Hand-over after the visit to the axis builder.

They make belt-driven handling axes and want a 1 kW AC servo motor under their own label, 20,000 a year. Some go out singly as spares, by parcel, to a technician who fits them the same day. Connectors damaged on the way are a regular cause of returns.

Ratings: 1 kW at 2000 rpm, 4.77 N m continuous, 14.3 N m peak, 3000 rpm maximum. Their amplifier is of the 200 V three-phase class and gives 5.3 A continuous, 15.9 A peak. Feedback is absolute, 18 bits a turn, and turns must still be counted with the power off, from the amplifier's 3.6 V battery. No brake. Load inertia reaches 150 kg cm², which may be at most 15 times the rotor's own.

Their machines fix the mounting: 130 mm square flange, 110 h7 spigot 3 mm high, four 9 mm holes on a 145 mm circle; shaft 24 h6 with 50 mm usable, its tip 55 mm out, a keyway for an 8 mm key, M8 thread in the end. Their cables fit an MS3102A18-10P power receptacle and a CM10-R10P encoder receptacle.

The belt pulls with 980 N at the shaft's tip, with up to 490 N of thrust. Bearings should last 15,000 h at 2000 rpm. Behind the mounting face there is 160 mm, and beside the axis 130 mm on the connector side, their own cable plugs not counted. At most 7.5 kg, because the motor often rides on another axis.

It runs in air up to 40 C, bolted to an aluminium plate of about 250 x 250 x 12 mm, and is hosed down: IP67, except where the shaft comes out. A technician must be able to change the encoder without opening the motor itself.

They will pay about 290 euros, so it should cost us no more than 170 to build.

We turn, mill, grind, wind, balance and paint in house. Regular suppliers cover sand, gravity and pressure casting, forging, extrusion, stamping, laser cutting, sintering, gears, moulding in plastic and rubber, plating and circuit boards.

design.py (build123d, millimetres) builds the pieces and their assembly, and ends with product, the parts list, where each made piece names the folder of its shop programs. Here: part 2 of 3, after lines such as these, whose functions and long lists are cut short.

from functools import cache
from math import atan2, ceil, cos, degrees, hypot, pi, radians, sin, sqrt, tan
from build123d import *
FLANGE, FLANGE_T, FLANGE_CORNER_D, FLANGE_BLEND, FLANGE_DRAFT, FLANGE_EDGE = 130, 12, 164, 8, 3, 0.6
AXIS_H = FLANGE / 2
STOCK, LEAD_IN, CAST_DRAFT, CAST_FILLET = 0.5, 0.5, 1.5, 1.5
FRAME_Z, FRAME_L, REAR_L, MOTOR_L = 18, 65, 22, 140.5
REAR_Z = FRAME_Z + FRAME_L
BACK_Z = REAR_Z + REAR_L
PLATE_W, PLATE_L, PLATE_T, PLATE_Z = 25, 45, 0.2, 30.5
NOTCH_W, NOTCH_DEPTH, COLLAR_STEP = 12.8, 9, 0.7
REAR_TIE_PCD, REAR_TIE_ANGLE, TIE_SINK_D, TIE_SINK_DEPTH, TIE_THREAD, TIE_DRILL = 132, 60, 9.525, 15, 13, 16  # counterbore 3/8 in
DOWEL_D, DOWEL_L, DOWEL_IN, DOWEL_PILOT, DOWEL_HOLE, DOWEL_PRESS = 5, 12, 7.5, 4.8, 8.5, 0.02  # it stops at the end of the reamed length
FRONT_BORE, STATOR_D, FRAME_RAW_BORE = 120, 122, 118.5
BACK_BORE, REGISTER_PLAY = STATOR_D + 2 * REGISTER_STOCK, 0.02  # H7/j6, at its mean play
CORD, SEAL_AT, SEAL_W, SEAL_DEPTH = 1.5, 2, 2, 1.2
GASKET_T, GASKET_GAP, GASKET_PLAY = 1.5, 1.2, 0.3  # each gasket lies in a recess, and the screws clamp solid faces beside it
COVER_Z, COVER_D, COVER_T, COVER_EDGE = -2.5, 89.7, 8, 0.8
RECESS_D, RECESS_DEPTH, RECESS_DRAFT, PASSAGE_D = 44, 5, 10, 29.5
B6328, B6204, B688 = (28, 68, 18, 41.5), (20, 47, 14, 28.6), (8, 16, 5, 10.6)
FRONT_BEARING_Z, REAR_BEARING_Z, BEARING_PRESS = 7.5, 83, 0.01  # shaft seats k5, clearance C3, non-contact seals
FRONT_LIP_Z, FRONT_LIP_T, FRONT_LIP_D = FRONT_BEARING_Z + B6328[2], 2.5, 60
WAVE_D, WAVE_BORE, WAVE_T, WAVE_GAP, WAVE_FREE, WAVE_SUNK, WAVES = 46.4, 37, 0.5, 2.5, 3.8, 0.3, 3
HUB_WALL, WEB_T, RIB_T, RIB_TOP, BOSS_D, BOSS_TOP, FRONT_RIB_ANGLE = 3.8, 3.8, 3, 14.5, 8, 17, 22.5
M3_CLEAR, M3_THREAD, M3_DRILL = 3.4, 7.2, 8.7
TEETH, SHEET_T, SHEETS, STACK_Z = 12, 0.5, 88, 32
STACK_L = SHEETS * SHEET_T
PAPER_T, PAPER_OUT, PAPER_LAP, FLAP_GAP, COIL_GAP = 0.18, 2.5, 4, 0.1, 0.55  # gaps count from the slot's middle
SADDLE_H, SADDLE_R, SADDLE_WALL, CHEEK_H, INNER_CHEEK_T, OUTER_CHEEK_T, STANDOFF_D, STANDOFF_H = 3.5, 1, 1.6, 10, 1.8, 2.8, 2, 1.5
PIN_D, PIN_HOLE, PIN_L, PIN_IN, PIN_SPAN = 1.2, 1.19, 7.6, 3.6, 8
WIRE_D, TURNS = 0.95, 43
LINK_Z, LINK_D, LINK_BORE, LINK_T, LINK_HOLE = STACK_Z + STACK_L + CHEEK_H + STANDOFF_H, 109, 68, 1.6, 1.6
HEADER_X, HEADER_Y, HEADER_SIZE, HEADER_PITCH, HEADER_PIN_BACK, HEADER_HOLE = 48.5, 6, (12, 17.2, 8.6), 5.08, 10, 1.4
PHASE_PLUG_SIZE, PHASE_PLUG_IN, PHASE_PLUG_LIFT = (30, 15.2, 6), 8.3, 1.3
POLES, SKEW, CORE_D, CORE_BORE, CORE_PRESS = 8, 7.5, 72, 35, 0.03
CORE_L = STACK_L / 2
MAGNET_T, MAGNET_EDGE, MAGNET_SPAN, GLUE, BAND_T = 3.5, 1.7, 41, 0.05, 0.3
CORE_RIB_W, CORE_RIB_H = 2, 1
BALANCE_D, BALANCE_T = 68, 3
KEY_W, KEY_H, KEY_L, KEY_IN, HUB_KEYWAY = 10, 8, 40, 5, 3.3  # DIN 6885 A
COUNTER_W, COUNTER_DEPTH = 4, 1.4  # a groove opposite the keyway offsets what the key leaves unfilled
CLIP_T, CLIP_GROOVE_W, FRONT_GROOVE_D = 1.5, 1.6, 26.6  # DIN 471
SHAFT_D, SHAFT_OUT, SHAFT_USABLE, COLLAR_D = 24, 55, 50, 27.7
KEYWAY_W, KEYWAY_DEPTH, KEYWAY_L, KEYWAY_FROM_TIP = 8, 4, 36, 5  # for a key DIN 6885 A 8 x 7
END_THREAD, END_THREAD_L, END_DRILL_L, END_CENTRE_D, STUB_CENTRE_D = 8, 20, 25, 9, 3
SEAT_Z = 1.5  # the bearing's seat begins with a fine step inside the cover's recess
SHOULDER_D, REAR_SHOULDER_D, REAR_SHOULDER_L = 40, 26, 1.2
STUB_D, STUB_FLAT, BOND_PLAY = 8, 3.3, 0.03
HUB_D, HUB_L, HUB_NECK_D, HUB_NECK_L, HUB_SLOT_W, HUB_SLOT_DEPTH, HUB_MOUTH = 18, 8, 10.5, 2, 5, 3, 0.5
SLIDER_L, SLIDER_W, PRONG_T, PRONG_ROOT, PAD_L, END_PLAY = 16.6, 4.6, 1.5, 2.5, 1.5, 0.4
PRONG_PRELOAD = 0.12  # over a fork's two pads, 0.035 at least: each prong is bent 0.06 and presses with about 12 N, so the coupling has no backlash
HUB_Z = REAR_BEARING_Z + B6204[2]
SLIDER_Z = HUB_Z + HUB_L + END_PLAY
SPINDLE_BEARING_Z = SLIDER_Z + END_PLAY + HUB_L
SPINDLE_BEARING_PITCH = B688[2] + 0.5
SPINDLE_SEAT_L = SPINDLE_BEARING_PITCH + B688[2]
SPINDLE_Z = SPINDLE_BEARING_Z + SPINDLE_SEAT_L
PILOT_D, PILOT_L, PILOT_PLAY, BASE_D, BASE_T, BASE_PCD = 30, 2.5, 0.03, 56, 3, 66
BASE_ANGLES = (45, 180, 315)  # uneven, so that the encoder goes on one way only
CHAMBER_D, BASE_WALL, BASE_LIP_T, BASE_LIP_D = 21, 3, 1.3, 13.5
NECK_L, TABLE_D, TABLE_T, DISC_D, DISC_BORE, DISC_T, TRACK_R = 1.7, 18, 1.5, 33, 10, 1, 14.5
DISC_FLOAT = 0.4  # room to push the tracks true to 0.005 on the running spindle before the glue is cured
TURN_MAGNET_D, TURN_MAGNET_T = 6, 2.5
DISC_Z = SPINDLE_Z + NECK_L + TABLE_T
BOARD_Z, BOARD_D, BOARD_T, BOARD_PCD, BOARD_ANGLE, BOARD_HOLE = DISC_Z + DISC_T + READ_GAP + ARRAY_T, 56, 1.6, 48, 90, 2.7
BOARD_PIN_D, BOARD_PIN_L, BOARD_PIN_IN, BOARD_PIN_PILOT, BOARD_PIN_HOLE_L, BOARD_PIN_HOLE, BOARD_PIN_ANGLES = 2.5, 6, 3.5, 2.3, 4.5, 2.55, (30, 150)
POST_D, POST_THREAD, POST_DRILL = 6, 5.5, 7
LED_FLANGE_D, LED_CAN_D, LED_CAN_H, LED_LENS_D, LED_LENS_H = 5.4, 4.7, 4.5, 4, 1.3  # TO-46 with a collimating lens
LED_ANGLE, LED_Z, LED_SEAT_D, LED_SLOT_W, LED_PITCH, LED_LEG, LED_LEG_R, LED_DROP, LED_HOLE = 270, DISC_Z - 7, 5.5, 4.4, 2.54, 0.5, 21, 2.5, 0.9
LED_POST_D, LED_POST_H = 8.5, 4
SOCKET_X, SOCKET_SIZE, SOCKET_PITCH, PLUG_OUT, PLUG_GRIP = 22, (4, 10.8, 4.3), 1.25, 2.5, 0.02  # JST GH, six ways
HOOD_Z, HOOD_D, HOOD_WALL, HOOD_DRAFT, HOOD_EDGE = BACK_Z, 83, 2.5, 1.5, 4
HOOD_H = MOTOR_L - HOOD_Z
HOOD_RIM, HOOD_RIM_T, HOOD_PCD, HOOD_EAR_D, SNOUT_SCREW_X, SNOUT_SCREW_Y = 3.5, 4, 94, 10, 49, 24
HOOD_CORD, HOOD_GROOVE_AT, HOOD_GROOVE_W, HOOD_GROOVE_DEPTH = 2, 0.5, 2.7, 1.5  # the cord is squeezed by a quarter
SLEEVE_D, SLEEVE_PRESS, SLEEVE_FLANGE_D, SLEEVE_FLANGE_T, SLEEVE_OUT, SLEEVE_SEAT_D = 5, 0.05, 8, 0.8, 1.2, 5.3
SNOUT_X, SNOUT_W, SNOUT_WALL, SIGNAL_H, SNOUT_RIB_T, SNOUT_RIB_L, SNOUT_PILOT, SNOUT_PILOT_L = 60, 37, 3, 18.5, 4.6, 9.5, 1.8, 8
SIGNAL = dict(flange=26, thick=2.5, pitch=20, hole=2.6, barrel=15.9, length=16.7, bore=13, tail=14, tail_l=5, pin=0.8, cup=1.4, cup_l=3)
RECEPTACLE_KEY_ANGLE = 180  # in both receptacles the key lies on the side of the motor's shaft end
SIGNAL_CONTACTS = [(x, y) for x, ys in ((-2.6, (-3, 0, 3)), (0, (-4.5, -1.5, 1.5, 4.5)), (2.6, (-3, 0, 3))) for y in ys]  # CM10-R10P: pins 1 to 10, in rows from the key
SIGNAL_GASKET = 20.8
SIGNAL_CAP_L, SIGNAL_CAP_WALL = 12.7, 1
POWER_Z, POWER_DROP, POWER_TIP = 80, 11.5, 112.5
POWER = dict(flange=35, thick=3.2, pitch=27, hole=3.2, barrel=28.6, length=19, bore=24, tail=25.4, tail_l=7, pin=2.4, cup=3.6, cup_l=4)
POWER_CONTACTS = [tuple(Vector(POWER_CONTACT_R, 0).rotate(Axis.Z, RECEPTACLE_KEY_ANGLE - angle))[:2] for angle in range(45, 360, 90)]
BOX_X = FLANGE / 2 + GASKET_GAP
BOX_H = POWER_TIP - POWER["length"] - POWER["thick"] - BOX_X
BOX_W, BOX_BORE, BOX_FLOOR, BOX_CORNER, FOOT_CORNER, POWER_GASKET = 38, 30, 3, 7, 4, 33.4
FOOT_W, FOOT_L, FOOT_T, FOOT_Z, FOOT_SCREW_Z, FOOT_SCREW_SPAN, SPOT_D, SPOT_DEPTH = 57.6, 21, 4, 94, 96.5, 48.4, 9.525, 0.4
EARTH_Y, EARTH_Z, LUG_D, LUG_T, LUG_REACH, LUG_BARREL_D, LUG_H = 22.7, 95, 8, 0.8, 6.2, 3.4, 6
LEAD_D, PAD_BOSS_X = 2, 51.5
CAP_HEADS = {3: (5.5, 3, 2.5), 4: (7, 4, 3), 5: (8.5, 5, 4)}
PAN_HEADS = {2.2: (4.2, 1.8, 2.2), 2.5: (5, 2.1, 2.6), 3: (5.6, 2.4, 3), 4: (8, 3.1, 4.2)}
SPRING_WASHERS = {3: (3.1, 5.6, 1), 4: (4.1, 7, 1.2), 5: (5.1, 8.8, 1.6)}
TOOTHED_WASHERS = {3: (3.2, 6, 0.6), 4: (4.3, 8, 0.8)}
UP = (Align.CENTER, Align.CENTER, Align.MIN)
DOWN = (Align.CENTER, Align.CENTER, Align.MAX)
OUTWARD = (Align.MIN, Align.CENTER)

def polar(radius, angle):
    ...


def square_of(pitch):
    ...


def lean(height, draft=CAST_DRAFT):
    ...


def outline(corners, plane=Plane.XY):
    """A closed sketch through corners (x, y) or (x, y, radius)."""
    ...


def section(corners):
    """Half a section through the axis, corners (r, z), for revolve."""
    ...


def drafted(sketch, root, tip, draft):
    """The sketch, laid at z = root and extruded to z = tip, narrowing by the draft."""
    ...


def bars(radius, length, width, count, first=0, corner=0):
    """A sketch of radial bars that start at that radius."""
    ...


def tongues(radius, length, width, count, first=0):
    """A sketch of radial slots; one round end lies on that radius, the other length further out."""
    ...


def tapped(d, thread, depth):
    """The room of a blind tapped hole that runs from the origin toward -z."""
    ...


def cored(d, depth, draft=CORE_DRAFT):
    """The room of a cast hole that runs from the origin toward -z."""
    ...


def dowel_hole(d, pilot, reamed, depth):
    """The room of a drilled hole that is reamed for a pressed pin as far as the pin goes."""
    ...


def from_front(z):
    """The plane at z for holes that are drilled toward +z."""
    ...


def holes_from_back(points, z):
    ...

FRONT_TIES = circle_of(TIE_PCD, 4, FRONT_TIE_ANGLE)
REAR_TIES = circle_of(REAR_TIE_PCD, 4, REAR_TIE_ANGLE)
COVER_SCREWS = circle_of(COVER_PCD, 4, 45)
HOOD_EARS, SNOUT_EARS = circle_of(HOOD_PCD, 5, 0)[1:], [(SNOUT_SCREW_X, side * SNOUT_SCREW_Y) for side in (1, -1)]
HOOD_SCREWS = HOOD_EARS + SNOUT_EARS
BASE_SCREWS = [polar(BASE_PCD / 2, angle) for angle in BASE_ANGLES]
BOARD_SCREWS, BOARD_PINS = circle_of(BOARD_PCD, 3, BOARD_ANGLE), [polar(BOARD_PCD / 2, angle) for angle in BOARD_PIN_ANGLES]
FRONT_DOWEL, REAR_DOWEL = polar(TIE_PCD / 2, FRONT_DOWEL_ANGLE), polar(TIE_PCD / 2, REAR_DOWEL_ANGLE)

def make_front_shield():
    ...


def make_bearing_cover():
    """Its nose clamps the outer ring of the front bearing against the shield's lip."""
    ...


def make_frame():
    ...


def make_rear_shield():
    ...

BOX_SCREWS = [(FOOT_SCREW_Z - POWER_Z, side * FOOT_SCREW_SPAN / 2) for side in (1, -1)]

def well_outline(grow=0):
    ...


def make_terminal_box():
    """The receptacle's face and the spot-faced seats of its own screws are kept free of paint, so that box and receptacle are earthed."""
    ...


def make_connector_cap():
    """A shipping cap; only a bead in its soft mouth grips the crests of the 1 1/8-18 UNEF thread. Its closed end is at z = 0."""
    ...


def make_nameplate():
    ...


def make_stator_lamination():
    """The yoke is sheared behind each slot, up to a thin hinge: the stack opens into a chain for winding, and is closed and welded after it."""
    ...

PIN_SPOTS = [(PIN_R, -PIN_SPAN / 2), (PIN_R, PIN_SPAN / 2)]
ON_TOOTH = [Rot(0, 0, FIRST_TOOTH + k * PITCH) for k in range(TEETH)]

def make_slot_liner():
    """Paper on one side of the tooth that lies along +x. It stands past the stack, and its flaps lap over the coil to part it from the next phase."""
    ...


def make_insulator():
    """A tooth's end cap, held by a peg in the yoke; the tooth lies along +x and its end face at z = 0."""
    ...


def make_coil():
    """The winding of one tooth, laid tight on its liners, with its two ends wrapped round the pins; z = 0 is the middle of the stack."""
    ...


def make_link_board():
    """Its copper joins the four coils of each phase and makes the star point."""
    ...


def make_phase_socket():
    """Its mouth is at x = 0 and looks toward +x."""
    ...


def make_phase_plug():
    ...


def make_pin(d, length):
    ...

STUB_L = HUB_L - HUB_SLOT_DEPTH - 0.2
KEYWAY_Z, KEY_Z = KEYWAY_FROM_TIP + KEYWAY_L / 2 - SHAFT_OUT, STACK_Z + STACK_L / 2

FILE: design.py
# (diameter, from, to) from the tip to the stub
SHAFT_STEPS = [(SHAFT_D, -SHAFT_OUT, SHAFT_USABLE - SHAFT_OUT), (COLLAR_D, SHAFT_USABLE - SHAFT_OUT, SEAT_Z), (B6328[0] + BEARING_PRESS, SEAT_Z, FRONT_LIP_Z), (SHOULDER_D, FRONT_LIP_Z, STACK_Z - BALANCE_T),
               (CORE_BORE + CORE_PRESS, STACK_Z - BALANCE_T, REAR_BEARING_Z - REAR_SHOULDER_L), (REAR_SHOULDER_D, REAR_BEARING_Z - REAR_SHOULDER_L, REAR_BEARING_Z),
               (B6204[0] + BEARING_PRESS, REAR_BEARING_Z, HUB_Z), (STUB_D - BOND_PLAY, HUB_Z, HUB_Z + STUB_L)]
GROOVE_Z = FRONT_BEARING_Z - CLIP_GROOVE_W


def stepped(steps):
    """Corners (r, z) of a stepped shaft, with a lead-in on every edge that stands out."""
    corners = []
    for k, (d, start, end) in enumerate(steps):
        before, after = steps[k - 1][0] if k else 0, steps[k + 1][0] if k + 1 < len(steps) else 0
        rise = min(LEAD_IN, (d - before) / 2)
        corners += [(d / 2 - rise, start), (d / 2, start + LEAD_IN)][rise < LEAD_IN:] if before < d else [(d / 2, start)]
        corners += [(d / 2, end - LEAD_IN), (d / 2 - LEAD_IN, end)] if after < d else [(d / 2, end)]
    return corners


def make_shaft():
    """z = 0 lies in the mounting face; keyways and flat look toward +y."""
    with BuildPart() as shaft:
        revolve(section([(0, -SHAFT_OUT), *stepped(SHAFT_STEPS), (0, HUB_Z + STUB_L)]), Axis.Z)
        with Locations((0, 0, GROOVE_Z)):
            add(make_ring(FRONT_GROOVE_D, SHOULDER_D, CLIP_GROOVE_W), mode=Mode.SUBTRACT)
        with Locations(from_front(-SHAFT_OUT)):
            add(tapped(END_THREAD, END_THREAD_L, END_DRILL_L), mode=Mode.SUBTRACT)
            Cone(0, END_CENTRE_D / 2, END_CENTRE_D / 2 / tan(radians(30)), align=DOWN, mode=Mode.SUBTRACT)
        with Locations((0, 0, HUB_Z + STUB_L)):
            Cone(0, STUB_CENTRE_D / 2, STUB_CENTRE_D / 2 / tan(radians(30)), align=DOWN, mode=Mode.SUBTRACT)
        for width, length, floor, z in ((KEYWAY_W, KEYWAY_L, SHAFT_D / 2 - KEYWAY_DEPTH, KEYWAY_Z), (KEY_W, KEY_L, CORE_BORE / 2 - KEY_IN, KEY_Z)):
            with BuildSketch(Plane((0, floor, z), x_dir=(0, 0, 1), z_dir=(0, 1, 0))):
                SlotOverall(length, width)
            extrude(amount=KEY_H, mode=Mode.SUBTRACT)
        with Locations((0, STUB_FLAT, HUB_Z)):
            Box(STUB_D, STUB_D, HUB_L, align=(Align.CENTER, Align.MIN, Align.MIN), mode=Mode.SUBTRACT)
    return shaft.part


def core_outline():
    with BuildSketch() as sketch:
        Circle(CORE_D / 2)
        with PolarLocations(CORE_D / 2, POLES, (SKEW + 360 / POLES) / 2):
            RectangleRounded(2 * CORE_RIB_H, CORE_RIB_W, 0.4)
    return sketch.sketch


def core_bore_outline(bore):
    with BuildSketch() as sketch:
        Circle(bore / 2)
        RectangleRounded(KEY_W + 0.04, CORE_BORE / 2 + HUB_KEYWAY, 0.3, align=(Align.CENTER, Align.MIN))
        RectangleRounded(COUNTER_W, CORE_BORE / 2 + COUNTER_DEPTH, 0.5, align=(Align.CENTER, Align.MAX))
    return sketch.sketch


def make_rotor_core(bore=CORE_BORE):
    """Its magnets lie half the skew off the keyway, so a second core, turned over, offsets its row by the whole skew"""
    mouth, land = CORE_BORE / 2 + LEAD_IN, 0.35
    with BuildPart() as core:
        extrude(core_outline(), amount=CORE_L)
        extrude(core_bore_outline(bore), amount=CORE_L, mode=Mode.SUBTRACT)
        for z, way in ((0, 1), (CORE_L, -1)):
            revolve(section([(0, z), (mouth, z), (mouth - land, z + way * land), (0, z + way * land)]), Axis.Z, mode=Mode.SUBTRACT)
    return core.part


MAGNET_R = CORE_D / 2 + GLUE


def make_magnet():
    with BuildPart() as magnet:
        with BuildSketch():
            with BuildLine():
                x, y = polar(MAGNET_R, MAGNET_SPAN / 2)
                ThreePointArc((x, -y), (MAGNET_R, 0), (x, y))
                Line((x, y), (x + MAGNET_EDGE, y))
                ThreePointArc((x + MAGNET_EDGE, y), (MAGNET_R + MAGNET_T, 0), (x + MAGNET_EDGE, -y))
                Line((x + MAGNET_EDGE, -y), (x, -y))
            make_face()
        extrude(amount=CORE_L - 2 * GLUE)
    return magnet.part


def make_ring(bore, outside, height, edge=0):
    with BuildPart() as ring:
        with BuildSketch():
            Circle(outside / 2)
            Circle(bore / 2, mode=Mode.SUBTRACT)
        extrude(amount=height)
        if edge:
            chamfer(ring.edges().filter_by(GeomType.CIRCLE).group_by(SortBy.RADIUS)[-1], edge)
    return ring.part


def ball_track(size, play):
    bore, outside, width, land = size
    ball = (outside - bore) * 0.29
    with BuildPart() as track:
        with Locations((0, 0, width / 2)):
            Torus(land / 2 + ball * 0.3, ball / 2 + play)
    return track.part


def make_inner_ring(size):
    bore, _, width, land = size
    with BuildPart() as ring:
        edge = width / 25
        revolve(section([(bore / 2 + edge, 0), (land / 2, 0), (land / 2, width), (bore / 2 + edge, width), (bore / 2, width - edge), (bore / 2, edge)]), Axis.Z)
        add(ball_track(size, 0.03), mode=Mode.SUBTRACT)
    return ring.part


def make_outer_ring(size):
    """With its seals and balls."""
    _, outside, width, land = size
    with BuildPart() as ring:
        add(make_ring(land + 0.5, outside, width, max(width / 25, 0.3)))
        add(ball_track(size, 0))
    return ring.part


def make_balance_ring(bore=CORE_BORE):
    """Pressed home against the cores, whatever their length. The rotor is balanced to G2.5 (9 g mm a plane) by drilling into both rings:
    a hole of 5 x 2.5 on a radius of 29 takes out 11 g mm, and nine of them 80"""
    with BuildPart() as ring:
        Cylinder(BALANCE_D / 2, BALANCE_T, align=UP)
        Hole(bore / 2)
    return ring.part


def make_rotor_key():
    with BuildPart() as key:
        with BuildSketch():
            SlotOverall(KEY_L, KEY_W)
        extrude(amount=KEY_H)
        chamfer(key.edges().filter_by(Axis.Z, reverse=True), 0.4)
    return key.part


def make_circlip(groove, width, lug):
    with BuildPart() as clip:
        with BuildSketch():
            with Locations((0, -width / 4)):
                Circle(groove / 2 + width * 0.75)
            with Locations([(side * 3.2, groove / 2 + lug / 2 - 0.3) for side in (1, -1)]):
                Circle(lug / 2)
                Circle(1, mode=Mode.SUBTRACT)
            Circle(groove / 2, mode=Mode.SUBTRACT)
            Rectangle(2, groove, align=(Align.CENTER, Align.MIN), mode=Mode.SUBTRACT)
        extrude(amount=CLIP_T)
    return clip.part


def make_wave_washer():
    """Pressed from WAVE_FREE to WAVE_GAP it gives 90 N; it is drawn only WAVE_SUNK into the bearing"""
    rise = (WAVE_GAP + WAVE_SUNK - WAVE_T) / 2
    wave = lambda d, first: Edge.make_spline([Vector(*polar(d / 2, a), rise * (1 - cos(radians(WAVES * a)))) for a in range(first, first + 181, 5)])
    with BuildPart() as washer:
        for first in (0, 180):
            add(Solid.extrude(Face.make_surface_from_curves(wave(WAVE_BORE, first), wave(WAVE_D, first)), (0, 0, WAVE_T)))
    return washer.part


# ---------------------------------------------------------------- coupling and encoder

def stub_outline():
    with BuildSketch() as sketch:
        Circle(STUB_D / 2)
        with Locations((0, STUB_FLAT + BOND_PLAY / 2)):
            Rectangle(STUB_D, STUB_D, align=(Align.CENTER, Align.MIN), mode=Mode.SUBTRACT)
    return sketch.sketch


def hub_slot(top):
    """The room of the hub's slot, along x, from its floor up to z = top; its mouth leads the slider in."""
    w, mouth = HUB_SLOT_W / 2, HUB_SLOT_W / 2 + HUB_MOUTH
    side = [(w, HUB_L - HUB_SLOT_DEPTH), (w, HUB_L - HUB_MOUTH), (mouth, HUB_L), (mouth, top)]
    with BuildPart() as slot:
        extrude(outline([*side, *[(-y, z) for y, z in side[::-1]]], Plane.YZ), amount=HUB_D, both=True)
    return slot.part


def make_coupling_hub():
    with BuildPart() as hub:
        revolve(section([(0, 0), (HUB_NECK_D / 2, 0), (HUB_NECK_D / 2, HUB_NECK_L), (HUB_D / 2, HUB_NECK_L), (HUB_D / 2, HUB_L), (0, HUB_L)]), Axis.Z)
        extrude(stub_outline(), amount=HUB_L, mode=Mode.SUBTRACT)
        add(hub_slot(HUB_L + 1), mode=Mode.SUBTRACT)
    return hub.part


def make_coupling_slider():
    """Two crossed bars, one for each hub. Each bar ends in two forks, whose prongs spring against the slot's flanks with a pad at their tips."""
    tip, side, pad = SLIDER_L / 2, SLIDER_W / 2, (HUB_SLOT_W + PRONG_PRELOAD) / 2
    with BuildSketch() as bar:
        add(outline([(0, 0), (tip, 0), (tip, pad), (tip - PAD_L, pad), (tip - PAD_L - 1, side), (0, side)]))
        mirror(about=Plane.XZ)
        mirror(about=Plane.YZ)
        with PolarLocations(PRONG_ROOT + tip / 2, 2):
            SlotOverall(tip, SLIDER_W - 2 * PRONG_T, mode=Mode.SUBTRACT)
    with BuildPart() as slider:
        extrude(bar.sketch, amount=HUB_SLOT_DEPTH, dir=(0, 0, -1))
        extrude(bar.sketch.rotate(Axis.Z, 90), amount=HUB_SLOT_DEPTH, dir=(0, 0, 1))
    return slider.part


BASE_SEAT = SPINDLE_Z - BACK_Z
CHAMBER_H = SPINDLE_BEARING_Z - BACK_Z - LEAD_IN
BASE_H, POST_H, LED_H = BASE_SEAT + BASE_LIP_T, BOARD_Z - BACK_Z, LED_Z - BACK_Z


@cache
def encoder_base_casting():
    bore, hub, skirt = B688[1] / 2 - 0.4, B688[1] / 2 + BASE_WALL, CHAMBER_D / 2 + BASE_WALL
    with BuildPart() as casting:
        with BuildSketch(Plane.XY.offset(-STOCK)) as plate:
            Circle(BASE_D / 2)
            for angle in BASE_ANGLES:
                add(tongues(BASE_PCD / 2, -BOSS_D, BOSS_D, 1, angle))
            fillet([v for v in plate.vertices() if abs(hypot(v.X, v.Y) - BASE_D / 2) < 0.01 and abs(v.Y) > 0.01], 2)
        extrude(amount=BASE_T + STOCK, taper=3)
        pilot = PILOT_D / 2 + STOCK
        revolve(section([(0, -PILOT_L - STOCK), (pilot, -PILOT_L - STOCK), (pilot + lean(PILOT_L, 3), -STOCK), (pilot + 2, BASE_T), (skirt + lean(CHAMBER_H, 2), BASE_T, 1), (skirt, CHAMBER_H + 2, 1),
                         (hub + lean(BASE_H - CHAMBER_H, 2), CHAMBER_H + 2, 0.8), (hub, BASE_H), (0, BASE_H)]), Axis.Z)
        with Locations(holes_from_back(BOARD_SCREWS + BOARD_PINS, BASE_T)):
            Cone(POST_D / 2 + lean(POST_H - BASE_T, 1.2), POST_D / 2, POST_H + STOCK - BASE_T, align=UP)
        add(drafted(tongues(TRACK_R, -LED_POST_D / 4, LED_POST_D + 1, 1, LED_ANGLE), BASE_T, LED_H + LED_POST_H, CAST_DRAFT))
        with PolarLocations(TRACK_R, 1, LED_ANGLE):
            with Locations((0, 0, LED_H + LED_POST_H)):
                add(cored(LED_SEAT_D - STOCK, LED_POST_H - STOCK, 5), mode=Mode.SUBTRACT)
        add(drafted(bars(TRACK_R - 1.2, LED_POST_D, LED_SLOT_W, 1, LED_ANGLE, 0.8), LED_H + LED_POST_H, LED_H - LED_DROP - 1, 3.5), mode=Mode.SUBTRACT)
        revolve(section([(0, -PILOT_L - STOCK), (CHAMBER_D / 2 + lean(CHAMBER_H + PILOT_L, 3), -PILOT_L - STOCK), (CHAMBER_D / 2, CHAMBER_H, 0.8), (bore, CHAMBER_H), (bore - lean(SPINDLE_SEAT_L, 2), BASE_SEAT - STOCK),
                         (BASE_LIP_D / 2 - 0.3, BASE_SEAT - STOCK), (BASE_LIP_D / 2 - 0.5, BASE_H), (0, BASE_H)]), Axis.Z, mode=Mode.SUBTRACT)
    return casting.part


BASE_SEAT_R = (B688[1] + BOND_PLAY) / 2
BASE_BORE = [(BASE_SEAT_R + 0.4, CHAMBER_H), (BASE_SEAT_R, CHAMBER_H + 0.4), (BASE_SEAT_R, BASE_SEAT), (BASE_LIP_D / 2, BASE_SEAT), (BASE_LIP_D / 2, BASE_H)]
BASE_PILOT = [((PILOT_D - PILOT_PLAY) / 2 - LEAD_IN, -PILOT_L), ((PILOT_D - PILOT_PLAY) / 2, LEAD_IN - PILOT_L), ((PILOT_D - PILOT_PLAY) / 2, 0)]


def make_encoder_base():
    with BuildPart() as base:
        add(encoder_base_casting())
        revolve(section([(0, -PILOT_L), *BASE_PILOT, (BASE_PCD, 0), (BASE_PCD, -2 * PILOT_L), (0, -2 * PILOT_L)]), Axis.Z, mode=Mode.SUBTRACT)
        revolve(section([(0, CHAMBER_H), *BASE_BORE, (0, BASE_H)]), Axis.Z, mode=Mode.SUBTRACT)
        split(bisect_by=Plane.XY.offset(POST_H), keep=Keep.BOTTOM)
        with Locations(BASE_SCREWS):
            Hole(M3_CLEAR / 2)
        with Locations(holes_from_back(BOARD_SCREWS, POST_H)):
            add(tapped(2.5, POST_THREAD, POST_DRILL), mode=Mode.SUBTRACT)
        with Locations(holes_from_back(BOARD_PINS, POST_H)):
            add(dowel_hole(BOARD_PIN_D, BOARD_PIN_PILOT, BOARD_PIN_IN, BOARD_PIN_HOLE_L), mode=Mode.SUBTRACT)
        with Locations((*polar(TRACK_R, LED_ANGLE), LED_H)):  # a machined seat aims the LED square at the disc
            Cylinder(LED_SEAT_D / 2, LED_POST_H, align=UP, mode=Mode.SUBTRACT)
    return base.part


SPINDLE_END, SPINDLE_TOP = -SPINDLE_SEAT_L - STUB_L, NECK_L + TABLE_T + DISC_T
STUB_R, BOSS_R = (STUB_D - BOND_PLAY) / 2, (DISC_BORE - DISC_FLOAT) / 2
SPINDLE_PROFILE = [(STUB_R - LEAD_IN, SPINDLE_END), (STUB_R, SPINDLE_END + LEAD_IN), (STUB_R, 0),
                   (HUB_NECK_D / 2, 0), (HUB_NECK_D / 2, NECK_L), (TABLE_D / 2, NECK_L), (TABLE_D / 2, NECK_L + TABLE_T),
                   (BOSS_R, NECK_L + TABLE_T), (BOSS_R, SPINDLE_TOP - 0.3), (BOSS_R - 0.3, SPINDLE_TOP)]
MAGNET_SEAT_D = TURN_MAGNET_D + 2 * GLUE


def make_encoder_spindle():
    with BuildPart() as spindle:
        revolve(section([(0, SPINDLE_END), *SPINDLE_PROFILE, (0, SPINDLE_TOP)]), Axis.Z)
        with Locations((0, 0, SPINDLE_TOP)):
            Hole(MAGNET_SEAT_D / 2, TURN_MAGNET_T)
        with Locations((0, STUB_FLAT, -SPINDLE_SEAT_L)):
            Box(STUB_D, STUB_D, 2 * HUB_L, align=(Align.CENTER, Align.MIN, Align.MAX), mode=Mode.SUBTRACT)
    return spindle.part


LED_LEGS = [tuple(Vector(LED_LEG_R, side * LED_PITCH / 2).rotate(Axis.Z, LED_ANGLE))[:2] for side in (1, -1)]


def make_encoder_led():
    """Its legs are bent out along +x, round the disc and up through the board."""
    reach, top = LED_LEG_R - TRACK_R, BOARD_Z + BOARD_T + 1 - LED_Z
    with BuildPart() as led:
        revolve(section([(0, 0), (LED_FLANGE_D / 2, 0), (LED_FLANGE_D / 2, 0.5), (LED_CAN_D / 2, 0.5), (LED_CAN_D / 2, LED_CAN_H), (0, LED_CAN_H)]), Axis.Z)
        lens = (LED_LENS_D ** 2 / 4 + LED_LENS_H ** 2) / 2 / LED_LENS_H
        with Locations((0, 0, LED_CAN_H + LED_LENS_H - lens)):
            Sphere(lens, arc_size1=0, align=(Align.CENTER, Align.CENTER, Align.MIN))
        for side in (1, -1):
            with BuildLine() as leg:
                y = side * LED_PITCH / 2
                FilletPolyline((0, y, 0), (0, y, -LED_DROP), (reach, y, -LED_DROP), (reach, y, top), radius=1)
            with BuildSketch():
                with Locations((0, y)):
                    Rectangle(LED_LEG, LED_LEG)
            sweep(path=leg.line)
    return led.part


def make_encoder_board():
    with BuildPart() as board:
        Cylinder(BOARD_D / 2, BOARD_T, align=UP)
        with Locations(BOARD_SCREWS):
            Hole(BOARD_HOLE / 2)
        with Locations(BOARD_PINS):
            Hole(BOARD_PIN_HOLE / 2)
        with Locations(LED_LEGS):
            Hole(LED_HOLE / 2)
    return board.part


def plug_outline(play):
    """The plug's section, with the rib that keys it."""
    _, width, height = SOCKET_SIZE
    w, low, high = width / 2 - 1.2 + play, 0.8 - play, height - 1.1 + play
    return outline([(-w, low), (w, low), (w, high), (1 + play, high), (1 + play, high + 0.6), (-1 - play, high + 0.6), (-1 - play, high), (-w, high)], Plane.YZ.offset(-SOCKET_SIZE[0] / 4))


def make_board_socket():
    with BuildPart() as socket:
        Box(*SOCKET_SIZE, align=UP)
        extrude(plug_outline(0), amount=SOCKET_SIZE[0], dir=(1, 0, 0), mode=Mode.SUBTRACT)
    return socket.part


def make_board_plug():
    with BuildPart() as plug:
        extrude(plug_outline(PLUG_GRIP), amount=SOCKET_SIZE[0] * 0.75 + PLUG_OUT, dir=(1, 0, 0))
    return plug.part


def hood_outline(grow, snout_x):
    """The cover's plan: a round cup and the snout for the receptacle."""
    with BuildSketch() as sketch:
        Circle(HOOD_D / 2 + grow)
        Rectangle(snout_x, SNOUT_W + 2 * grow, align=OUTWARD)
        fillet([v for v in sketch.vertices() if 0 < v.X < snout_x - 1 and abs(v.Y) > 1], 6 - grow)
    return sketch.sketch


def hood_line(grow):
    """The plan of the rim, its groove and its seal, which run round the snout's end."""
    with BuildSketch() as sketch:
        add(hood_outline(grow, SNOUT_X + grow))
        fillet(sketch.vertices().group_by(Axis.X)[-1], HOOD_EDGE + grow)
    return sketch.sketch


def hood_rim_outline():
    with BuildSketch() as sketch:
        add(hood_line(HOOD_RIM))
        for x, y in HOOD_EARS:
            add(tongues(HOOD_PCD / 2, -HOOD_EAR_D, HOOD_EAR_D, 1, degrees(atan2(y, x))))
        with Locations((SNOUT_SCREW_X, 0)):
            SlotCenterToCenter(2 * SNOUT_SCREW_Y, HOOD_EAR_D, rotation=90)
        roots = [v for v in sketch.vertices() if any(HOOD_EAR_D / 2 + 0.01 < hypot(v.X - x, v.Y - y) < 0.6 * HOOD_EAR_D for x, y in HOOD_SCREWS)]
        fillet(roots, 1.2)
    return sketch.sketch


@cache
def hood_room():
    with BuildPart() as room:
        extrude(hood_outline(-HOOD_WALL, SNOUT_X - SNOUT_WALL), amount=HOOD_H - HOOD_WALL, taper=HOOD_DRAFT)
        fillet(room.edges().group_by(Axis.Z)[-1], HOOD_EDGE - HOOD_WALL)
        with Locations([(0, side * SIGNAL["pitch"] / 2) for side in (1, -1)]):
            add(drafted(bars(SNOUT_X - SNOUT_RIB_L, SNOUT_RIB_L, SNOUT_RIB_T + 0.3, 1, corner=1), HOOD_H, SIGNAL_H - SIGNAL["pitch"] / 2 - 2.8, 0.55), mode=Mode.SUBTRACT)
    return room.part


SNOUT_FACE = Plane((SNOUT_X, 0, SIGNAL_H), x_dir=(0, 0, 1), z_dir=(1, 0, 0))


@cache
def snout_holes():
    with BuildPart() as holes:
        with Locations(SNOUT_FACE.location):
            Cone(SIGNAL["tail"] / 2 + 0.15, SIGNAL["tail"] / 2 + 0.3, SNOUT_WALL + 1.5, align=DOWN)
            Cone(SIGNAL_GASKET / 2 + GASKET_PLAY, SIGNAL_GASKET / 2 + GASKET_PLAY + lean(GASKET_GAP, 3), GASKET_GAP, align=DOWN)
            with Locations(square_of(SIGNAL["pitch"])):
                Cone(SNOUT_PILOT / 2 - 0.05, SNOUT_PILOT / 2 + 0.05, SNOUT_PILOT_L, align=DOWN)
    return holes.part


def make_encoder_cover():
    with BuildPart() as cover:
        extrude(hood_outline(0, SNOUT_X + 2 * HOOD_EDGE), amount=HOOD_H, taper=HOOD_DRAFT)
        fillet(cover.edges().group_by(Axis.Z)[-1], HOOD_EDGE)
        split(bisect_by=SNOUT_FACE, keep=Keep.BOTTOM)
        extrude(hood_rim_outline(), amount=HOOD_RIM_T)
        add(hood_room(), mode=Mode.SUBTRACT)
        with BuildSketch():
            add(hood_line(HOOD_GROOVE_AT + HOOD_GROOVE_W / 2))
            add(hood_line(HOOD_GROOVE_AT - HOOD_GROOVE_W / 2), mode=Mode.SUBTRACT)
        extrude(amount=HOOD_GROOVE_DEPTH, mode=Mode.SUBTRACT)
        add(snout_holes(), mode=Mode.SUBTRACT)
        with Locations(HOOD_SCREWS):
            Hole((SLEEVE_D - SLEEVE_PRESS) / 2)
    return cover.part


def make_cover_sleeve():
    """It bottoms in the shield, so that the screw clamps metal only, and it locates the cover; z = 0 is the cover's rim."""
    bore, top = M3_CLEAR / 2, HOOD_RIM_T + SLEEVE_FLANGE_T
    with BuildPart() as sleeve:
        revolve(section([(bore, -SLEEVE_OUT), (SLEEVE_D / 2 - 0.3, -SLEEVE_OUT), (SLEEVE_D / 2, 0.3 - SLEEVE_OUT), (SLEEVE_D / 2, HOOD_RIM_T),
                         (SLEEVE_FLANGE_D / 2, HOOD_RIM_T), (SLEEVE_FLANGE_D / 2, top), (bore, top)]), Axis.Z)
    return sleeve.part


# ---------------------------------------------------------------- seals

def make_cover_o_ring():
    """As it lies in the cover's groove, where grease holds it."""
    with BuildPart() as ring:
        with BuildSketch():
            add(hood_line(HOOD_GROOVE_AT + HOOD_CORD / 2))
            add(hood_line(HOOD_GROOVE_AT - HOOD_CORD / 2), mode=Mode.SUBTRACT)
        extrude(amount=HOOD_CORD / 2, both=True)
        fillet(ring.edges().filter_by(Axis.Z, reverse=True), HOOD_CORD / 2 - 0.05)
    return ring.part

def make_box_gasket():
    with BuildPart() as gasket:
        with BuildSketch():
            with Locations((FOOT_Z - POWER_Z, 0)):
                RectangleRounded(FOOT_L, BOX_W - 2 * GASKET_PLAY, 1.5)
            add(well_outline(), mode=Mode.SUBTRACT)
        extrude(amount=GASKET_T)
    return gasket.part


def make_power_gasket():
    return make_ring(POWER["tail"] + 2 * GASKET_PLAY, POWER_GASKET, GASKET_T)


def make_signal_gasket():
    return make_ring(SIGNAL["tail"] + 2 * GASKET_PLAY, SIGNAL_GASKET, GASKET_T)


# ---------------------------------------------------------------- bought parts

def make_receptacle_shell(size):
    """z = 0 is the back of its flange."""
    tip = size["thick"] + size["length"]
    with BuildPart() as shell:
        with BuildSketch():
            RectangleRounded(size["flange"], size["flange"], 3)
            with Locations(square_of(size["pitch"])):
                Circle(size["hole"] / 2, mode=Mode.SUBTRACT)
        extrude(amount=size["thick"])
        Cylinder(size["barrel"] / 2, tip, align=UP)
        chamfer(shell.edges().group_by(Axis.Z)[-1], 0.6)
        Cylinder(size["tail"] / 2, size["tail_l"], align=DOWN)
        Cylinder(size["tail"] / 2 - 1.2, 2 * tip, mode=Mode.SUBTRACT)
        Cylinder(size["tail"] / 2 - 0.4, size["thick"] / 2, align=UP, mode=Mode.SUBTRACT)  # the groove for the insert's collar
        with Locations((0, 0, tip)):
            Hole(size["bore"] / 2, size["length"] - 2)
        with Locations((*polar(size["bore"] / 2, RECEPTACLE_KEY_ANGLE), tip - 1)):
            Box(1.6, 1.6, size["length"] - 3, rotation=(0, 0, RECEPTACLE_KEY_ANGLE), align=DOWN)  # the key that turns the plug the right way
    return shell.part


def make_receptacle_insert(size, contacts):
    with BuildPart() as insert:
        with BuildSketch(Plane.XY.offset(-size["tail_l"])):
            Circle(size["tail"] / 2 - 1.2)
        extrude(amount=size["tail_l"] + size["thick"] + 2)
        Cylinder(size["tail"] / 2 - 0.4, size["thick"] / 2, align=UP)
        with Locations(contacts):
            add(make_receptacle_contact(size), mode=Mode.SUBTRACT)
    return insert.part


def make_receptacle_contact(size):
    cup, pin, tip = size["cup"] / 2, size["pin"] / 2, size["thick"] + size["length"] - 4
    with BuildPart() as contact:
        revolve(section([(0, -size["tail_l"] - size["cup_l"]), (cup, -size["tail_l"] - size["cup_l"]), (cup, -size["tail_l"]), (pin, -size["tail_l"]), (pin, tip, pin * 0.8), (0, tip)]), Axis.Z)
        Cylinder(cup, size["thick"] / 2, align=UP)  # the shoulder that locks it in the insert
    return contact.part


def make_signal_cap():
    """A soft shipping cap, drawn stretched onto the barrel. Its closed end is at z = 0."""
    bore = SIGNAL["barrel"] / 2 - PLUG_GRIP
    outside = bore + SIGNAL_CAP_WALL
    with BuildPart() as cap:
        revolve(section([(0, 0), (bore, 0), (bore, -SIGNAL_CAP_L), (outside, -SIGNAL_CAP_L), (outside, SIGNAL_CAP_WALL), (0, SIGNAL_CAP_WALL)]), Axis.Z)
    return cap.part


def make_cap_screw(d, length):
    head, height, key = CAP_HEADS[d]
    with BuildPart() as screw:
        revolve(section([(0, -length), (d * 0.38, -length), (d / 2, d * 0.12 - length), (d / 2, 0), (head / 2, 0), (head / 2, height * 0.9), (head * 0.45, height), (0, height)]), Axis.Z)
        with BuildSketch(Plane.XY.offset(height)):
            RegularPolygon(key / 2, 6, major_radius=False)
        extrude(amount=-height * 0.55, mode=Mode.SUBTRACT)
    return screw.part


def make_pan_screw(d, length, point=0.12):
    head, height, recess = PAN_HEADS[d]
    with BuildPart() as screw:
        revolve(section([(0, -length), (max(d / 2 - d * point, 0.3), -length), (d / 2, d * point - length), (d / 2, 0), (head / 2, 0), (head / 2, height, height * 0.55), (0, height)]), Axis.Z)
        with BuildSketch(Plane.XY.offset(height)):
            Rectangle(recess, d / 4)
            Rectangle(d / 4, recess)
        extrude(amount=-height * 0.6, mode=Mode.SUBTRACT)
    return screw.part


def make_spring_washer(d):
    with BuildPart() as washer:
        add(make_ring(*SPRING_WASHERS[d]))
        Box(d, d / 10, 2 * d, align=(Align.MIN, Align.CENTER, Align.CENTER), mode=Mode.SUBTRACT)
    return washer.part


def make_toothed_washer(d):
    bore, outside, height = TOOTHED_WASHERS[d]
    with BuildPart() as washer:
        add(make_ring(bore, outside, height))
        extrude(bars(outside * 0.4, d, d / 10, 10), amount=height, mode=Mode.SUBTRACT)
    return washer.part


def make_o_ring(bore):
    with BuildPart() as ring:
        Torus((bore + CORD) / 2, CORD / 2)
    return ring.part


def make_earth_lug():
    """Its barrel is bent up square to the ring."""
    with BuildPart() as lug:
        with BuildSketch():
            Circle(LUG_D / 2)
            Rectangle(LUG_REACH, 3, align=OUTWARD)
            Circle(4.3 / 2, mode=Mode.SUBTRACT)
        extrude(amount=LUG_T)
        with Locations((LUG_REACH, 0)):
            Cylinder(LUG_BARREL_D / 2, LUG_H, align=UP)
    return lug.part


# ---------------------------------------------------------------- places

MOTOR = Location((0, 0, AXIS_H), (-90, 0, 0))
OVER = Rot(0, 180, 0)
ON_BOX = Plane((BOX_X, POWER_DROP, POWER_Z), x_dir=(0, 0, 1), z_dir=(1, 0, 0)).location
ON_POWER = ON_BOX * Pos(0, 0, BOX_H)
ON_SIGNAL = Pos(0, 0, HOOD_Z) * SNOUT_FACE.location
ON_LUG = ON_BOX * Pos(EARTH_Z - POWER_Z, POWER_DROP - EARTH_Y, -GASKET_GAP) * Rot(0, 0, 90)
ON_HEADER = Pos(HEADER_X, HEADER_Y, LINK_Z + LINK_T)
ON_SOCKET = Pos(SOCKET_X, 0, BOARD_Z + BOARD_T)
SQUEEZED = Pos(0, 0, -(GASKET_GAP + GASKET_T) / 2)
ROWS = [(STACK_Z, SKEW / 2), (STACK_Z + CORE_L, -SKEW / 2)]
FRONT_O_RING, REAR_O_RING = FRONT_BORE - 2 * CORD, 119  # the rear one is drawn stretched onto its register


def at(z, x=0, y=0):
    return MOTOR * Pos(x, y, z)


def spot(x, y, z):
    """A point of the motor in the product's frame."""
    return [round(v, 3) for v in at(z, x, y).position]


def lead(d, colour, corners):
    """A wire along corners (x, y, station), bent round each on a radius of LEAD_BEND diameters."""
    places, radius = [Vector(spot(*c)) for c in corners], LEAD_BEND * d
    ways = [(b - a).normalized() for a, b in zip(places, places[1:])]
    stops = [(places[0], ways[0])]
    for corner, before, after in zip(places[1:], ways, ways[1:]):
        if before == after:
            continue
        angle, axis = before.get_angle(after), Axis((0, 0, 0), before.cross(after))
        spoke, steps = before.cross(axis.direction) * radius, ceil(angle / LEAD_STEP)
        centre = corner - before * radius * tan(radians(angle / 2)) - spoke
        stops += [(centre + spoke.rotate(axis, angle * k / steps), before.rotate(axis, angle * k / steps)) for k in range(steps + 1)]
    stops.append((places[-1], ways[-1]))
    return {"d": d, "finish": colour + " plastic", "through": [["stator", [round(v, 3) for v in p], [round(v, 3) for v in w]] for p, w in stops]}


def copies(name, count, first=1):
    return [f"{name}-{k}" for k in range(first, first + count)]


# ---------------------------------------------------------------- wiring

SIGNAL_D, LEAD_BEND, LEAD_STEP, LOOM_R, LOOM_PITCH, LOOM_STAGGER, LOOM_ANGLES = 0.9, 3, 30, 31, 1.1, 0.5, (20, 40, 60, 80)
SIGNAL_PINS = {"red": 8, "black": 5, "blue": 1, "white": 2, "orange": 4, "grey": 10}  # 5 V, ground, the serial pair, battery, shield
# The loop of each lead in the terminal box: the height of its corner over the plug or lug, its further corners, the height of its corner under the cup
POWER_LOOPS = {
    "red": (10, [(17, 1, 11), (11, -5, 6), (3, -10, 13), (-19, -13, 9)], 6),
    "white": (8, [(2, 9, 15), (-14, 4, 6), (-2, -11, 15), (9, -2, -3)], 11),
    "black": (10, [(-5, 13, 12), (-11, 7, 11), (-14, -5, 4), (-5, -6, 5)], 7),
    "green": (10, [(9, 10, 17), (5, 12, 7), (-16, 10, 7), (-6, -3, 3)], 10),
}


def power_wiring():
    """U, V and W from the phase plug, and earth from the lug, to the receptacle's cups. A loop in the box lets the receptacle be lifted out by 50 for soldering."""
    length, _, height = PHASE_PLUG_SIZE
    ends = [ON_HEADER * Pos(length - PHASE_PLUG_IN, k * HEADER_PITCH, PHASE_PLUG_LIFT + height / 2) for k in (-1, 0, 1)] + [ON_LUG * Pos(LUG_REACH, 0, LUG_H)]
    cup, wires = BOX_H - POWER["tail_l"] - POWER["cup_l"], []
    for end, contact, (colour, (first, corners, last)) in zip(ends, POWER_CONTACTS, POWER_LOOPS.items()):
        x, y, z = (ON_BOX.inverse() * end).position
        points = [(x, y, z), (x, y, first), *corners, (*contact, last), (*contact, cup)]
        wires.append(lead(LEAD_D, colour, [tuple((ON_BOX * Pos(*p)).position) for p in points]))
    return wires


def signal_wiring():
    """5 V, ground, the serial pair, battery and shield. They lie in a bight round the board, over 100 long, so that the plug is put in with the cover laid aside."""
    wires = []
    for k, (colour, number) in enumerate(SIGNAL_PINS.items()):
        plug = (ON_SOCKET * Pos(SOCKET_SIZE[0] / 2 + PLUG_OUT, (k - 2.5) * SOCKET_PITCH, 2)).position
        cup = (ON_SIGNAL * Pos(*SIGNAL_CONTACTS[number - 1], -SIGNAL["tail_l"] - SIGNAL["cup_l"])).position
        radius, low = LOOM_R + (5 - k) * LOOM_PITCH, cup.Z - k * LOOM_STAGGER
        out = [(*polar(radius, a), plug.Z) for a in LOOM_ANGLES]
        back = [(*polar(radius, a), low) for a in LOOM_ANGLES[::-1]]
        points = [tuple(plug), (radius, plug.Y, plug.Z), *out, *back, (cup.X - 10, cup.Y, low), (cup.X - 4, cup.Y, cup.Z), tuple(cup)]
        wires.append(lead(SIGNAL_D, colour, points))
    return wires


if __name__ == "__main__":
    lamination, liner, insulator, coil, pin = make_stator_lamination(), make_slot_liner(), make_insulator(), make_coil(), make_pin(PIN_D, PIN_L)
    core, magnet, balance_ring, hub, sleeve = make_rotor_core(), make_magnet(), make_balance_ring(), make_coupling_hub(), make_cover_sleeve()
    small_inner, small_outer, dowel, board_dowel = make_inner_ring(B688), make_outer_ring(B688), make_pin(DOWEL_D, DOWEL_L), make_pin(BOARD_PIN_D, BOARD_PIN_L)
    m5x20, m4x12, m3x12, m3x10 = make_cap_screw(5, 20), make_cap_screw(4, 12), make_cap_screw(3, 12), make_cap_screw(3, 10)
    pan_m3, pan_m25, tapping = make_pan_screw(3, 10), make_pan_screw(2.5, 6), make_pan_screw(2.2, 9.5, 0.8)
    washer_m5, washer_m3, toothed_m4, toothed_m3 = make_spring_washer(5), make_spring_washer(3), make_toothed_washer(4), make_toothed_washer(3)
    power_contact, signal_contact = make_receptacle_contact(POWER), make_receptacle_contact(SIGNAL)
    stack_end, (m5_lift, m4_lift, m3_lift) = STACK_Z + STACK_L, (SPRING_WASHERS[d][2] for d in (5, 4, 3))

    assembly = Compound(children=[
        at(FRAME_Z) * make_frame(),  # Frame-1
        at(0) * make_front_shield(),  # Front shield-1
        at(COVER_Z) * make_bearing_cover(),  # Bearing cover-1
        at(REAR_Z) * make_rear_shield(),  # Rear shield-1
        Pos(0, PLATE_Z + PLATE_L / 2, FLANGE) * make_nameplate(),  # Nameplate-1
        *[at(STACK_Z + k * SHEET_T) * lamination for k in range(SHEETS)],  # Stator lamination
        *[at(STACK_Z + STACK_L / 2) * tooth * side * liner for side in (Rot(), Rot(180, 0, 0)) for tooth in ON_TOOTH],  # Slot liner
        *[end * tooth * turn * insulator for end, turn in ((at(STACK_Z), Rot(180, 0, 0)), (at(stack_end), Rot())) for tooth in ON_TOOTH],  # Insulator
        *[at(STACK_Z + STACK_L / 2) * tooth * coil for tooth in ON_TOOTH],  # Coil
        *[at(stack_end + CHEEK_H - PIN_IN) * tooth * Pos(x, y) * pin for tooth in ON_TOOTH for x, y in PIN_SPOTS],  # Terminal pin
        at(LINK_Z) * make_link_board(),  # Link board-1
        MOTOR * ON_HEADER * make_phase_socket(),  # Phase socket-1
        MOTOR * ON_HEADER * make_phase_plug(),  # Phase plug-1
        at(0) * make_shaft(),  # Shaft-1
        MOTOR * Plane((0, CORE_BORE / 2 - KEY_IN, KEY_Z), x_dir=(0, 0, 1), z_dir=(0, 1, 0)).location * make_rotor_key(),  # Rotor key-1
        at(STACK_Z) * core,  # Rotor core-1
        at(stack_end) * OVER * core,  # Rotor core-2
        *[at(z + GLUE) * Rot(0, 0, skew + k * 360 / POLES) * magnet for z, skew in ROWS for k in range(POLES)],  # Magnet
        at(STACK_Z) * make_ring(2 * (MAGNET_R + MAGNET_T), 2 * (MAGNET_R + MAGNET_T + BAND_T), STACK_L),  # Magnet band-1
        *[at(z) * balance_ring for z in (STACK_Z - BALANCE_T, stack_end)],  # Balance ring
        at(FRONT_BEARING_Z) * make_inner_ring(B6328),  # Front bearing inner ring-1
        at(FRONT_BEARING_Z) * make_outer_ring(B6328),  # Front bearing outer ring-1
        at(FRONT_BEARING_Z - CLIP_T) * make_circlip(FRONT_GROOVE_D, 3.2, 4.7),  # Bearing circlip-1
        at(REAR_BEARING_Z) * make_inner_ring(B6204),  # Rear bearing inner ring-1
        at(REAR_BEARING_Z) * make_outer_ring(B6204),  # Rear bearing outer ring-1
        at(HUB_Z - WAVE_SUNK) * make_wave_washer(),  # Wave washer-1
        at(FRAME_Z + SEAL_AT + SEAL_W / 2) * make_o_ring(FRONT_O_RING),  # Front O-ring-1
        at(REAR_Z - SEAL_AT - SEAL_W / 2) * make_o_ring(BACK_BORE - 2 * CORD),  # Rear O-ring-1
        at(FRAME_Z + DOWEL_IN - DOWEL_L, *FRONT_DOWEL) * dowel,  # Dowel-1
        at(REAR_Z - DOWEL_IN, *REAR_DOWEL) * dowel,  # Dowel-2
        *[at(NOTCH_DEPTH - m5_lift, *p) * OVER * m5x20 for p in FRONT_TIES],  # Front shield screw
        *[at(BACK_Z - TIE_SINK_DEPTH + m5_lift, *p) * m5x20 for p in REAR_TIES],  # Rear shield screw
        *[at(z, *p) * washer_m5 for z, ties in ((NOTCH_DEPTH - m5_lift, FRONT_TIES), (BACK_Z - TIE_SINK_DEPTH, REAR_TIES)) for p in ties],  # Shield washer
        *[at(COVER_Z + RECESS_DEPTH - m3_lift, *p) * OVER * m3x10 for p in COVER_SCREWS],  # Bearing cover screw
        *[at(COVER_Z + RECESS_DEPTH - m3_lift, *p) * washer_m3 for p in COVER_SCREWS],  # Bearing cover washer
        MOTOR * ON_LUG * make_earth_lug(),  # Earth lug-1
        MOTOR * ON_LUG * Pos(0, 0, LUG_T + m4_lift) * make_pan_screw(4, 8),  # Earth screw-1
        MOTOR * ON_LUG * Pos(0, 0, LUG_T) * make_spring_washer(4),  # Earth washer-1
        MOTOR * ON_BOX * SQUEEZED * make_box_gasket(),  # Box gasket-1
        MOTOR * ON_BOX * make_terminal_box(),  # Terminal box-1
        *[MOTOR * ON_BOX * Pos(*p, FOOT_T - SPOT_DEPTH + TOOTHED_WASHERS[4][2]) * m4x12 for p in BOX_SCREWS],  # Box screw
        *[MOTOR * ON_BOX * Pos(*p, FOOT_T - SPOT_DEPTH) * toothed_m4 for p in BOX_SCREWS],  # Box washer
        MOTOR * ON_POWER * SQUEEZED * make_power_gasket(),  # Power gasket-1
        MOTOR * ON_POWER * make_receptacle_shell(POWER),  # Power receptacle-1
        MOTOR * ON_POWER * make_receptacle_insert(POWER, POWER_CONTACTS),  # Power insert-1
        *[MOTOR * ON_POWER * Pos(*p) * power_contact for p in POWER_CONTACTS],  # Power contact
        *[MOTOR * ON_POWER * Pos(*p, POWER["thick"] + TOOTHED_WASHERS[3][2]) * pan_m3 for p in square_of(POWER["pitch"])],  # Power receptacle screw
        *[MOTOR * ON_POWER * Pos(*p, POWER["thick"]) * toothed_m3 for p in square_of(POWER["pitch"])],  # Power receptacle washer
        MOTOR * ON_POWER * Pos(0, 0, POWER["thick"] + POWER["length"]) * make_connector_cap(),  # Connector cap-1
        at(HUB_Z) * hub,  # Coupling hub-1
        at(SLIDER_Z) * make_coupling_slider(),  # Coupling slider-1
        at(SPINDLE_BEARING_Z) * Rot(0, 0, 90) * OVER * hub,  # Coupling hub-2
        at(BACK_Z) * make_encoder_base(),  # Encoder base-1
        *[at(SPINDLE_BEARING_Z + k * SPINDLE_BEARING_PITCH) * small_inner for k in range(2)],  # Encoder bearing inner ring
        *[at(SPINDLE_BEARING_Z + k * SPINDLE_BEARING_PITCH) * small_outer for k in range(2)],  # Encoder bearing outer ring
        at(SPINDLE_Z) * Rot(0, 0, 90) * make_encoder_spindle(),  # Encoder spindle-1
        at(DISC_Z) * make_ring(DISC_BORE, DISC_D, DISC_T),  # Code disc-1
        at(DISC_Z + DISC_T - TURN_MAGNET_T) * make_pin(TURN_MAGNET_D, TURN_MAGNET_T),  # Turn magnet-1
        at(LED_Z) * Rot(0, 0, LED_ANGLE) * Pos(TRACK_R, 0) * make_encoder_led(),  # Encoder LED-1
        at(BOARD_Z) * make_encoder_board(),  # Encoder board-1
        *[at(BOARD_Z - BOARD_PIN_IN, *p) * board_dowel for p in BOARD_PINS],  # Board dowel
        MOTOR * ON_SOCKET * make_board_socket(),  # Board socket-1
        MOTOR * ON_SOCKET * make_board_plug(),  # Board plug-1
        *[at(BOARD_Z + BOARD_T, *p) * pan_m25 for p in BOARD_SCREWS],  # Board screw
        *[at(BACK_Z + BASE_T + m3_lift, *p) * m3x10 for p in BASE_SCREWS],  # Encoder screw
        *[at(BACK_Z + BASE_T, *p) * washer_m3 for p in BASE_SCREWS],  # Encoder washer
        at(HOOD_Z + HOOD_GROOVE_DEPTH / 2) * make_cover_o_ring(),  # Cover O-ring-1
        at(HOOD_Z) * make_encoder_cover(),  # Encoder cover-1
        *[at(HOOD_Z, *p) * sleeve for p in HOOD_SCREWS],  # Cover sleeve
        *[at(HOOD_Z + HOOD_RIM_T + SLEEVE_FLANGE_T, *p) * m3x12 for p in HOOD_SCREWS],  # Encoder cover screw
        MOTOR * ON_SIGNAL * SQUEEZED * make_signal_gasket(),  # Signal gasket-1
        MOTOR * ON_SIGNAL * make_receptacle_shell(SIGNAL),  # Signal receptacle-1
        MOTOR * ON_SIGNAL * make_receptacle_insert(SIGNAL, SIGNAL_CONTACTS),  # Signal insert-1
        *[MOTOR * ON_SIGNAL * Pos(*p) * signal_contact for p in SIGNAL_CONTACTS],  # Signal contact
        *[MOTOR * ON_SIGNAL * Pos(*p, SIGNAL["thick"]) * tapping for p in square_of(SIGNAL["pitch"])],  # Signal receptacle screw
        MOTOR * ON_SIGNAL * Pos(0, 0, SIGNAL["thick"] + SIGNAL["length"]) * make_signal_cap(),  # Signal cap-1
    ])

    FRONT, REAR, SIDE = [0, -1, 0], [0, 1, 0], [1, 0, 0]
    put = lambda names, way, travel: {"put": [names] if isinstance(names, str) else names, "from": way, "travel": travel}
    made = lambda folder, material, finish, **more: {"folder": folder, "material": material, "finish": finish, **more}
    bought = lambda name, material, finish, grams, **more: {"bought": name, "material": material, "finish": finish, "grams": grams, **more}
    screw = lambda name: {"bought": name, "finish": "nickel steel"}
    sheets, coils, magnets, pins = copies("Stator lamination", SHEETS), copies("Coil", TEETH), copies("Magnet", 2 * POLES), copies("Terminal pin", 2 * TEETH)
    front_caps, rear_caps, sleeves = copies("Insulator", TEETH), copies("Insulator", TEETH, TEETH + 1), copies("Cover sleeve", len(HOOD_SCREWS))
    power_unit = ["Power receptacle-1", "Power insert-1", *copies("Power contact", 4)]
    signal_unit = ["Signal receptacle-1", "Signal insert-1", *copies("Signal contact", 10)]
    bearing = lambda name, k=1: [f"{name} inner ring-{k}", f"{name} outer ring-{k}"]
    POWER_NAME, SIGNAL_NAME = "receptacle MS3102A18-10P, 4 pins, 23 A 500 V", "encoder receptacle CM10-R10P, 10 pins"

    def with_washers(screws, washers, way):
        steps = []
        for name, washer in zip(screws, washers):
            steps += [{"group": name + " with washer", "steps": [{"put": [name]}, put(washer, [-v for v in way], 40)]}, put(f"@{name} with washer", way, 45)]
        return steps

    product = {
        "name": "AC servo motor, 1 kW, 130 mm flange",
        "yearly": 20000,
        "pieces": {
            "Frame": made("frame", "aluminium 6063-T6", "black paint"),
            "Front shield": made("front_shield", "aluminium A380", "aluminium"),
            "Bearing cover": made("bearing_cover", "aluminium A380", "#7b7875 aluminium"),
            "Rear shield": made("rear_shield", "aluminium A380", "black paint"),
            "Terminal box": made("terminal_box", "aluminium A380", "black paint"),
            "Nameplate": made("nameplate", "PET", "#c9d4e2 plastic"),
            "Connector cap": made("connector_cap", "LDPE", "#a50f22 plastic", flexible=True),
            "Stator lamination": made("stator_lamination", "electrical steel M400-50A", "steel"),
            "Insulator": made("insulator", "PBT-GF30 V0", "#e6dcbe plastic"),
            "Link board": made("link_board", "FR4", "green plastic"),
            "Shaft": made("shaft", "steel C45", "steel"),
            "Rotor core": made("rotor_core", "sintered steel", "steel"),
            "Balance ring": made("balance_ring", "mild steel S235", "steel"),
            "Coupling hub": made("coupling_hub", "sintered steel", "steel"),
            "Coupling slider": made("coupling_slider", "PPS-GF40", "#4a3a2a plastic", flexible=True),
            "Encoder base": made("encoder_base", "aluminium A380", "aluminium"),
            "Encoder spindle": made("encoder_spindle", "stainless steel 303", "stainless steel"),
            "Encoder board": made("encoder_board", "FR4", "green plastic"),
            "Encoder cover": made("encoder_cover", "PBT-GF30 V0", "black plastic"),
            "Box gasket": made("box_gasket", "rubber NBR", "black rubber"),
            "Power gasket": made("power_gasket", "rubber NBR", "black rubber"),
            "Signal gasket": made("signal_gasket", "rubber NBR", "black rubber"),
            "Coil": bought(f"enamelled copper wire {WIRE_D} mm class F, motor winding of {TURNS} turns, 5.3 A", "copper", "copper", 39),
            "Slot liner": bought(f"aramid insulating paper {PAPER_T} mm class H, folded", "aramid paper", "#e9e2c8 plastic", 0.3, flexible=True),
            "Phase socket": bought("keyed board header, 3 ways at 5.08, 16 A 320 V", "PA6-GF30 V0", "#3f8f4f plastic", 1.6),
            "Phase plug": bought("keyed crimp plug, 3 ways at 5.08, 16 A 320 V", "PA6-GF30 V0", "#3f8f4f plastic", 3),
            "Terminal pin": bought(f"knurled solder pin {PIN_D} x {PIN_L}, tinned", "phosphor bronze", "tin", 0.07),
            "Magnet": bought("arc magnet NdFeB N42SH 25 x 22 x 3.5, nickel plated", "neodymium", "nickel", 12.3),
            "Magnet band": bought("glass-fibre banding tape 0.3 mm with epoxy resin", "glass fibre", "#d9d2a0 plastic", 6),
            "Rotor key": bought("parallel key DIN 6885 A 10x8x40", "steel C45", "steel", 24),
            "Bearing circlip": bought("circlip DIN 471 28x1.5", "spring steel", "blackened steel", 3, flexible=True),
            "Front bearing inner ring": bought("ball bearing 63/28-2RZ C3 28x68x18", "bearing steel 100Cr6", "steel", 90),
            "Front bearing outer ring": bought("ball bearing 63/28-2RZ C3 28x68x18", "bearing steel 100Cr6", "steel", 197),
            "Rear bearing inner ring": bought("ball bearing 6204-2RZ C3 20x47x14", "bearing steel 100Cr6", "steel", 32),
            "Rear bearing outer ring": bought("ball bearing 6204-2RZ C3 20x47x14", "bearing steel 100Cr6", "steel", 74),
            "Encoder bearing inner ring": {"bought": "BEARING 688"},
            "Encoder bearing outer ring": {"bought": "BEARING 688"},
            "Wave washer": bought(f"wave washer for a 47 mm bearing seat, {WAVE_D} x {WAVE_BORE} x {WAVE_T}, free height {WAVE_FREE}", "spring steel", "blackened steel", 2.4, flexible=True),
            "Front O-ring": {"bought": f"ORING {FRONT_O_RING:g}x{CORD}", "material": "rubber NBR"},
            "Rear O-ring": {"bought": f"ORING {REAR_O_RING:g}x{CORD}", "material": "rubber NBR"},
            "Cover O-ring": bought(f"O-ring 94 x {HOOD_CORD}", "rubber NBR", "black rubber", 1.2),
            "Cover sleeve": bought("flanged compression limiter M3, 5 x 5.2", "brass", "brass", 0.7),
            "Dowel": {"bought": f"ISO2338 {DOWEL_D}x{DOWEL_L}"},
            "Board dowel": {"bought": f"ISO2338 {BOARD_PIN_D}x{BOARD_PIN_L}"},
            "Front shield screw": screw("ISO4762 M5x20"),
            "Rear shield screw": screw("ISO4762 M5x20"),
            "Bearing cover screw": screw("ISO4762 M3x10"),
            "Box screw": screw("ISO4762 M4x12"),
            "Encoder screw": screw("ISO4762 M3x10"),
            "Earth screw": screw("ISO7045 M4x8"),
            "Power receptacle screw": screw("ISO7045 M3x10"),
            # the next two have no spring washer but a dry locking patch on the thread
            "Encoder cover screw": screw("ISO4762 M3x12"),
            "Board screw": screw("ISO7045 M2.5x6"),
            "Signal receptacle screw": screw("TAPPING 2.2x9.5"),
            "Shield washer": bought("captive spring washer DIN 7980 M5", "spring steel", "nickel steel", 0.5),
            "Bearing cover washer": bought("captive spring washer DIN 7980 M3", "spring steel", "nickel steel", 0.1),
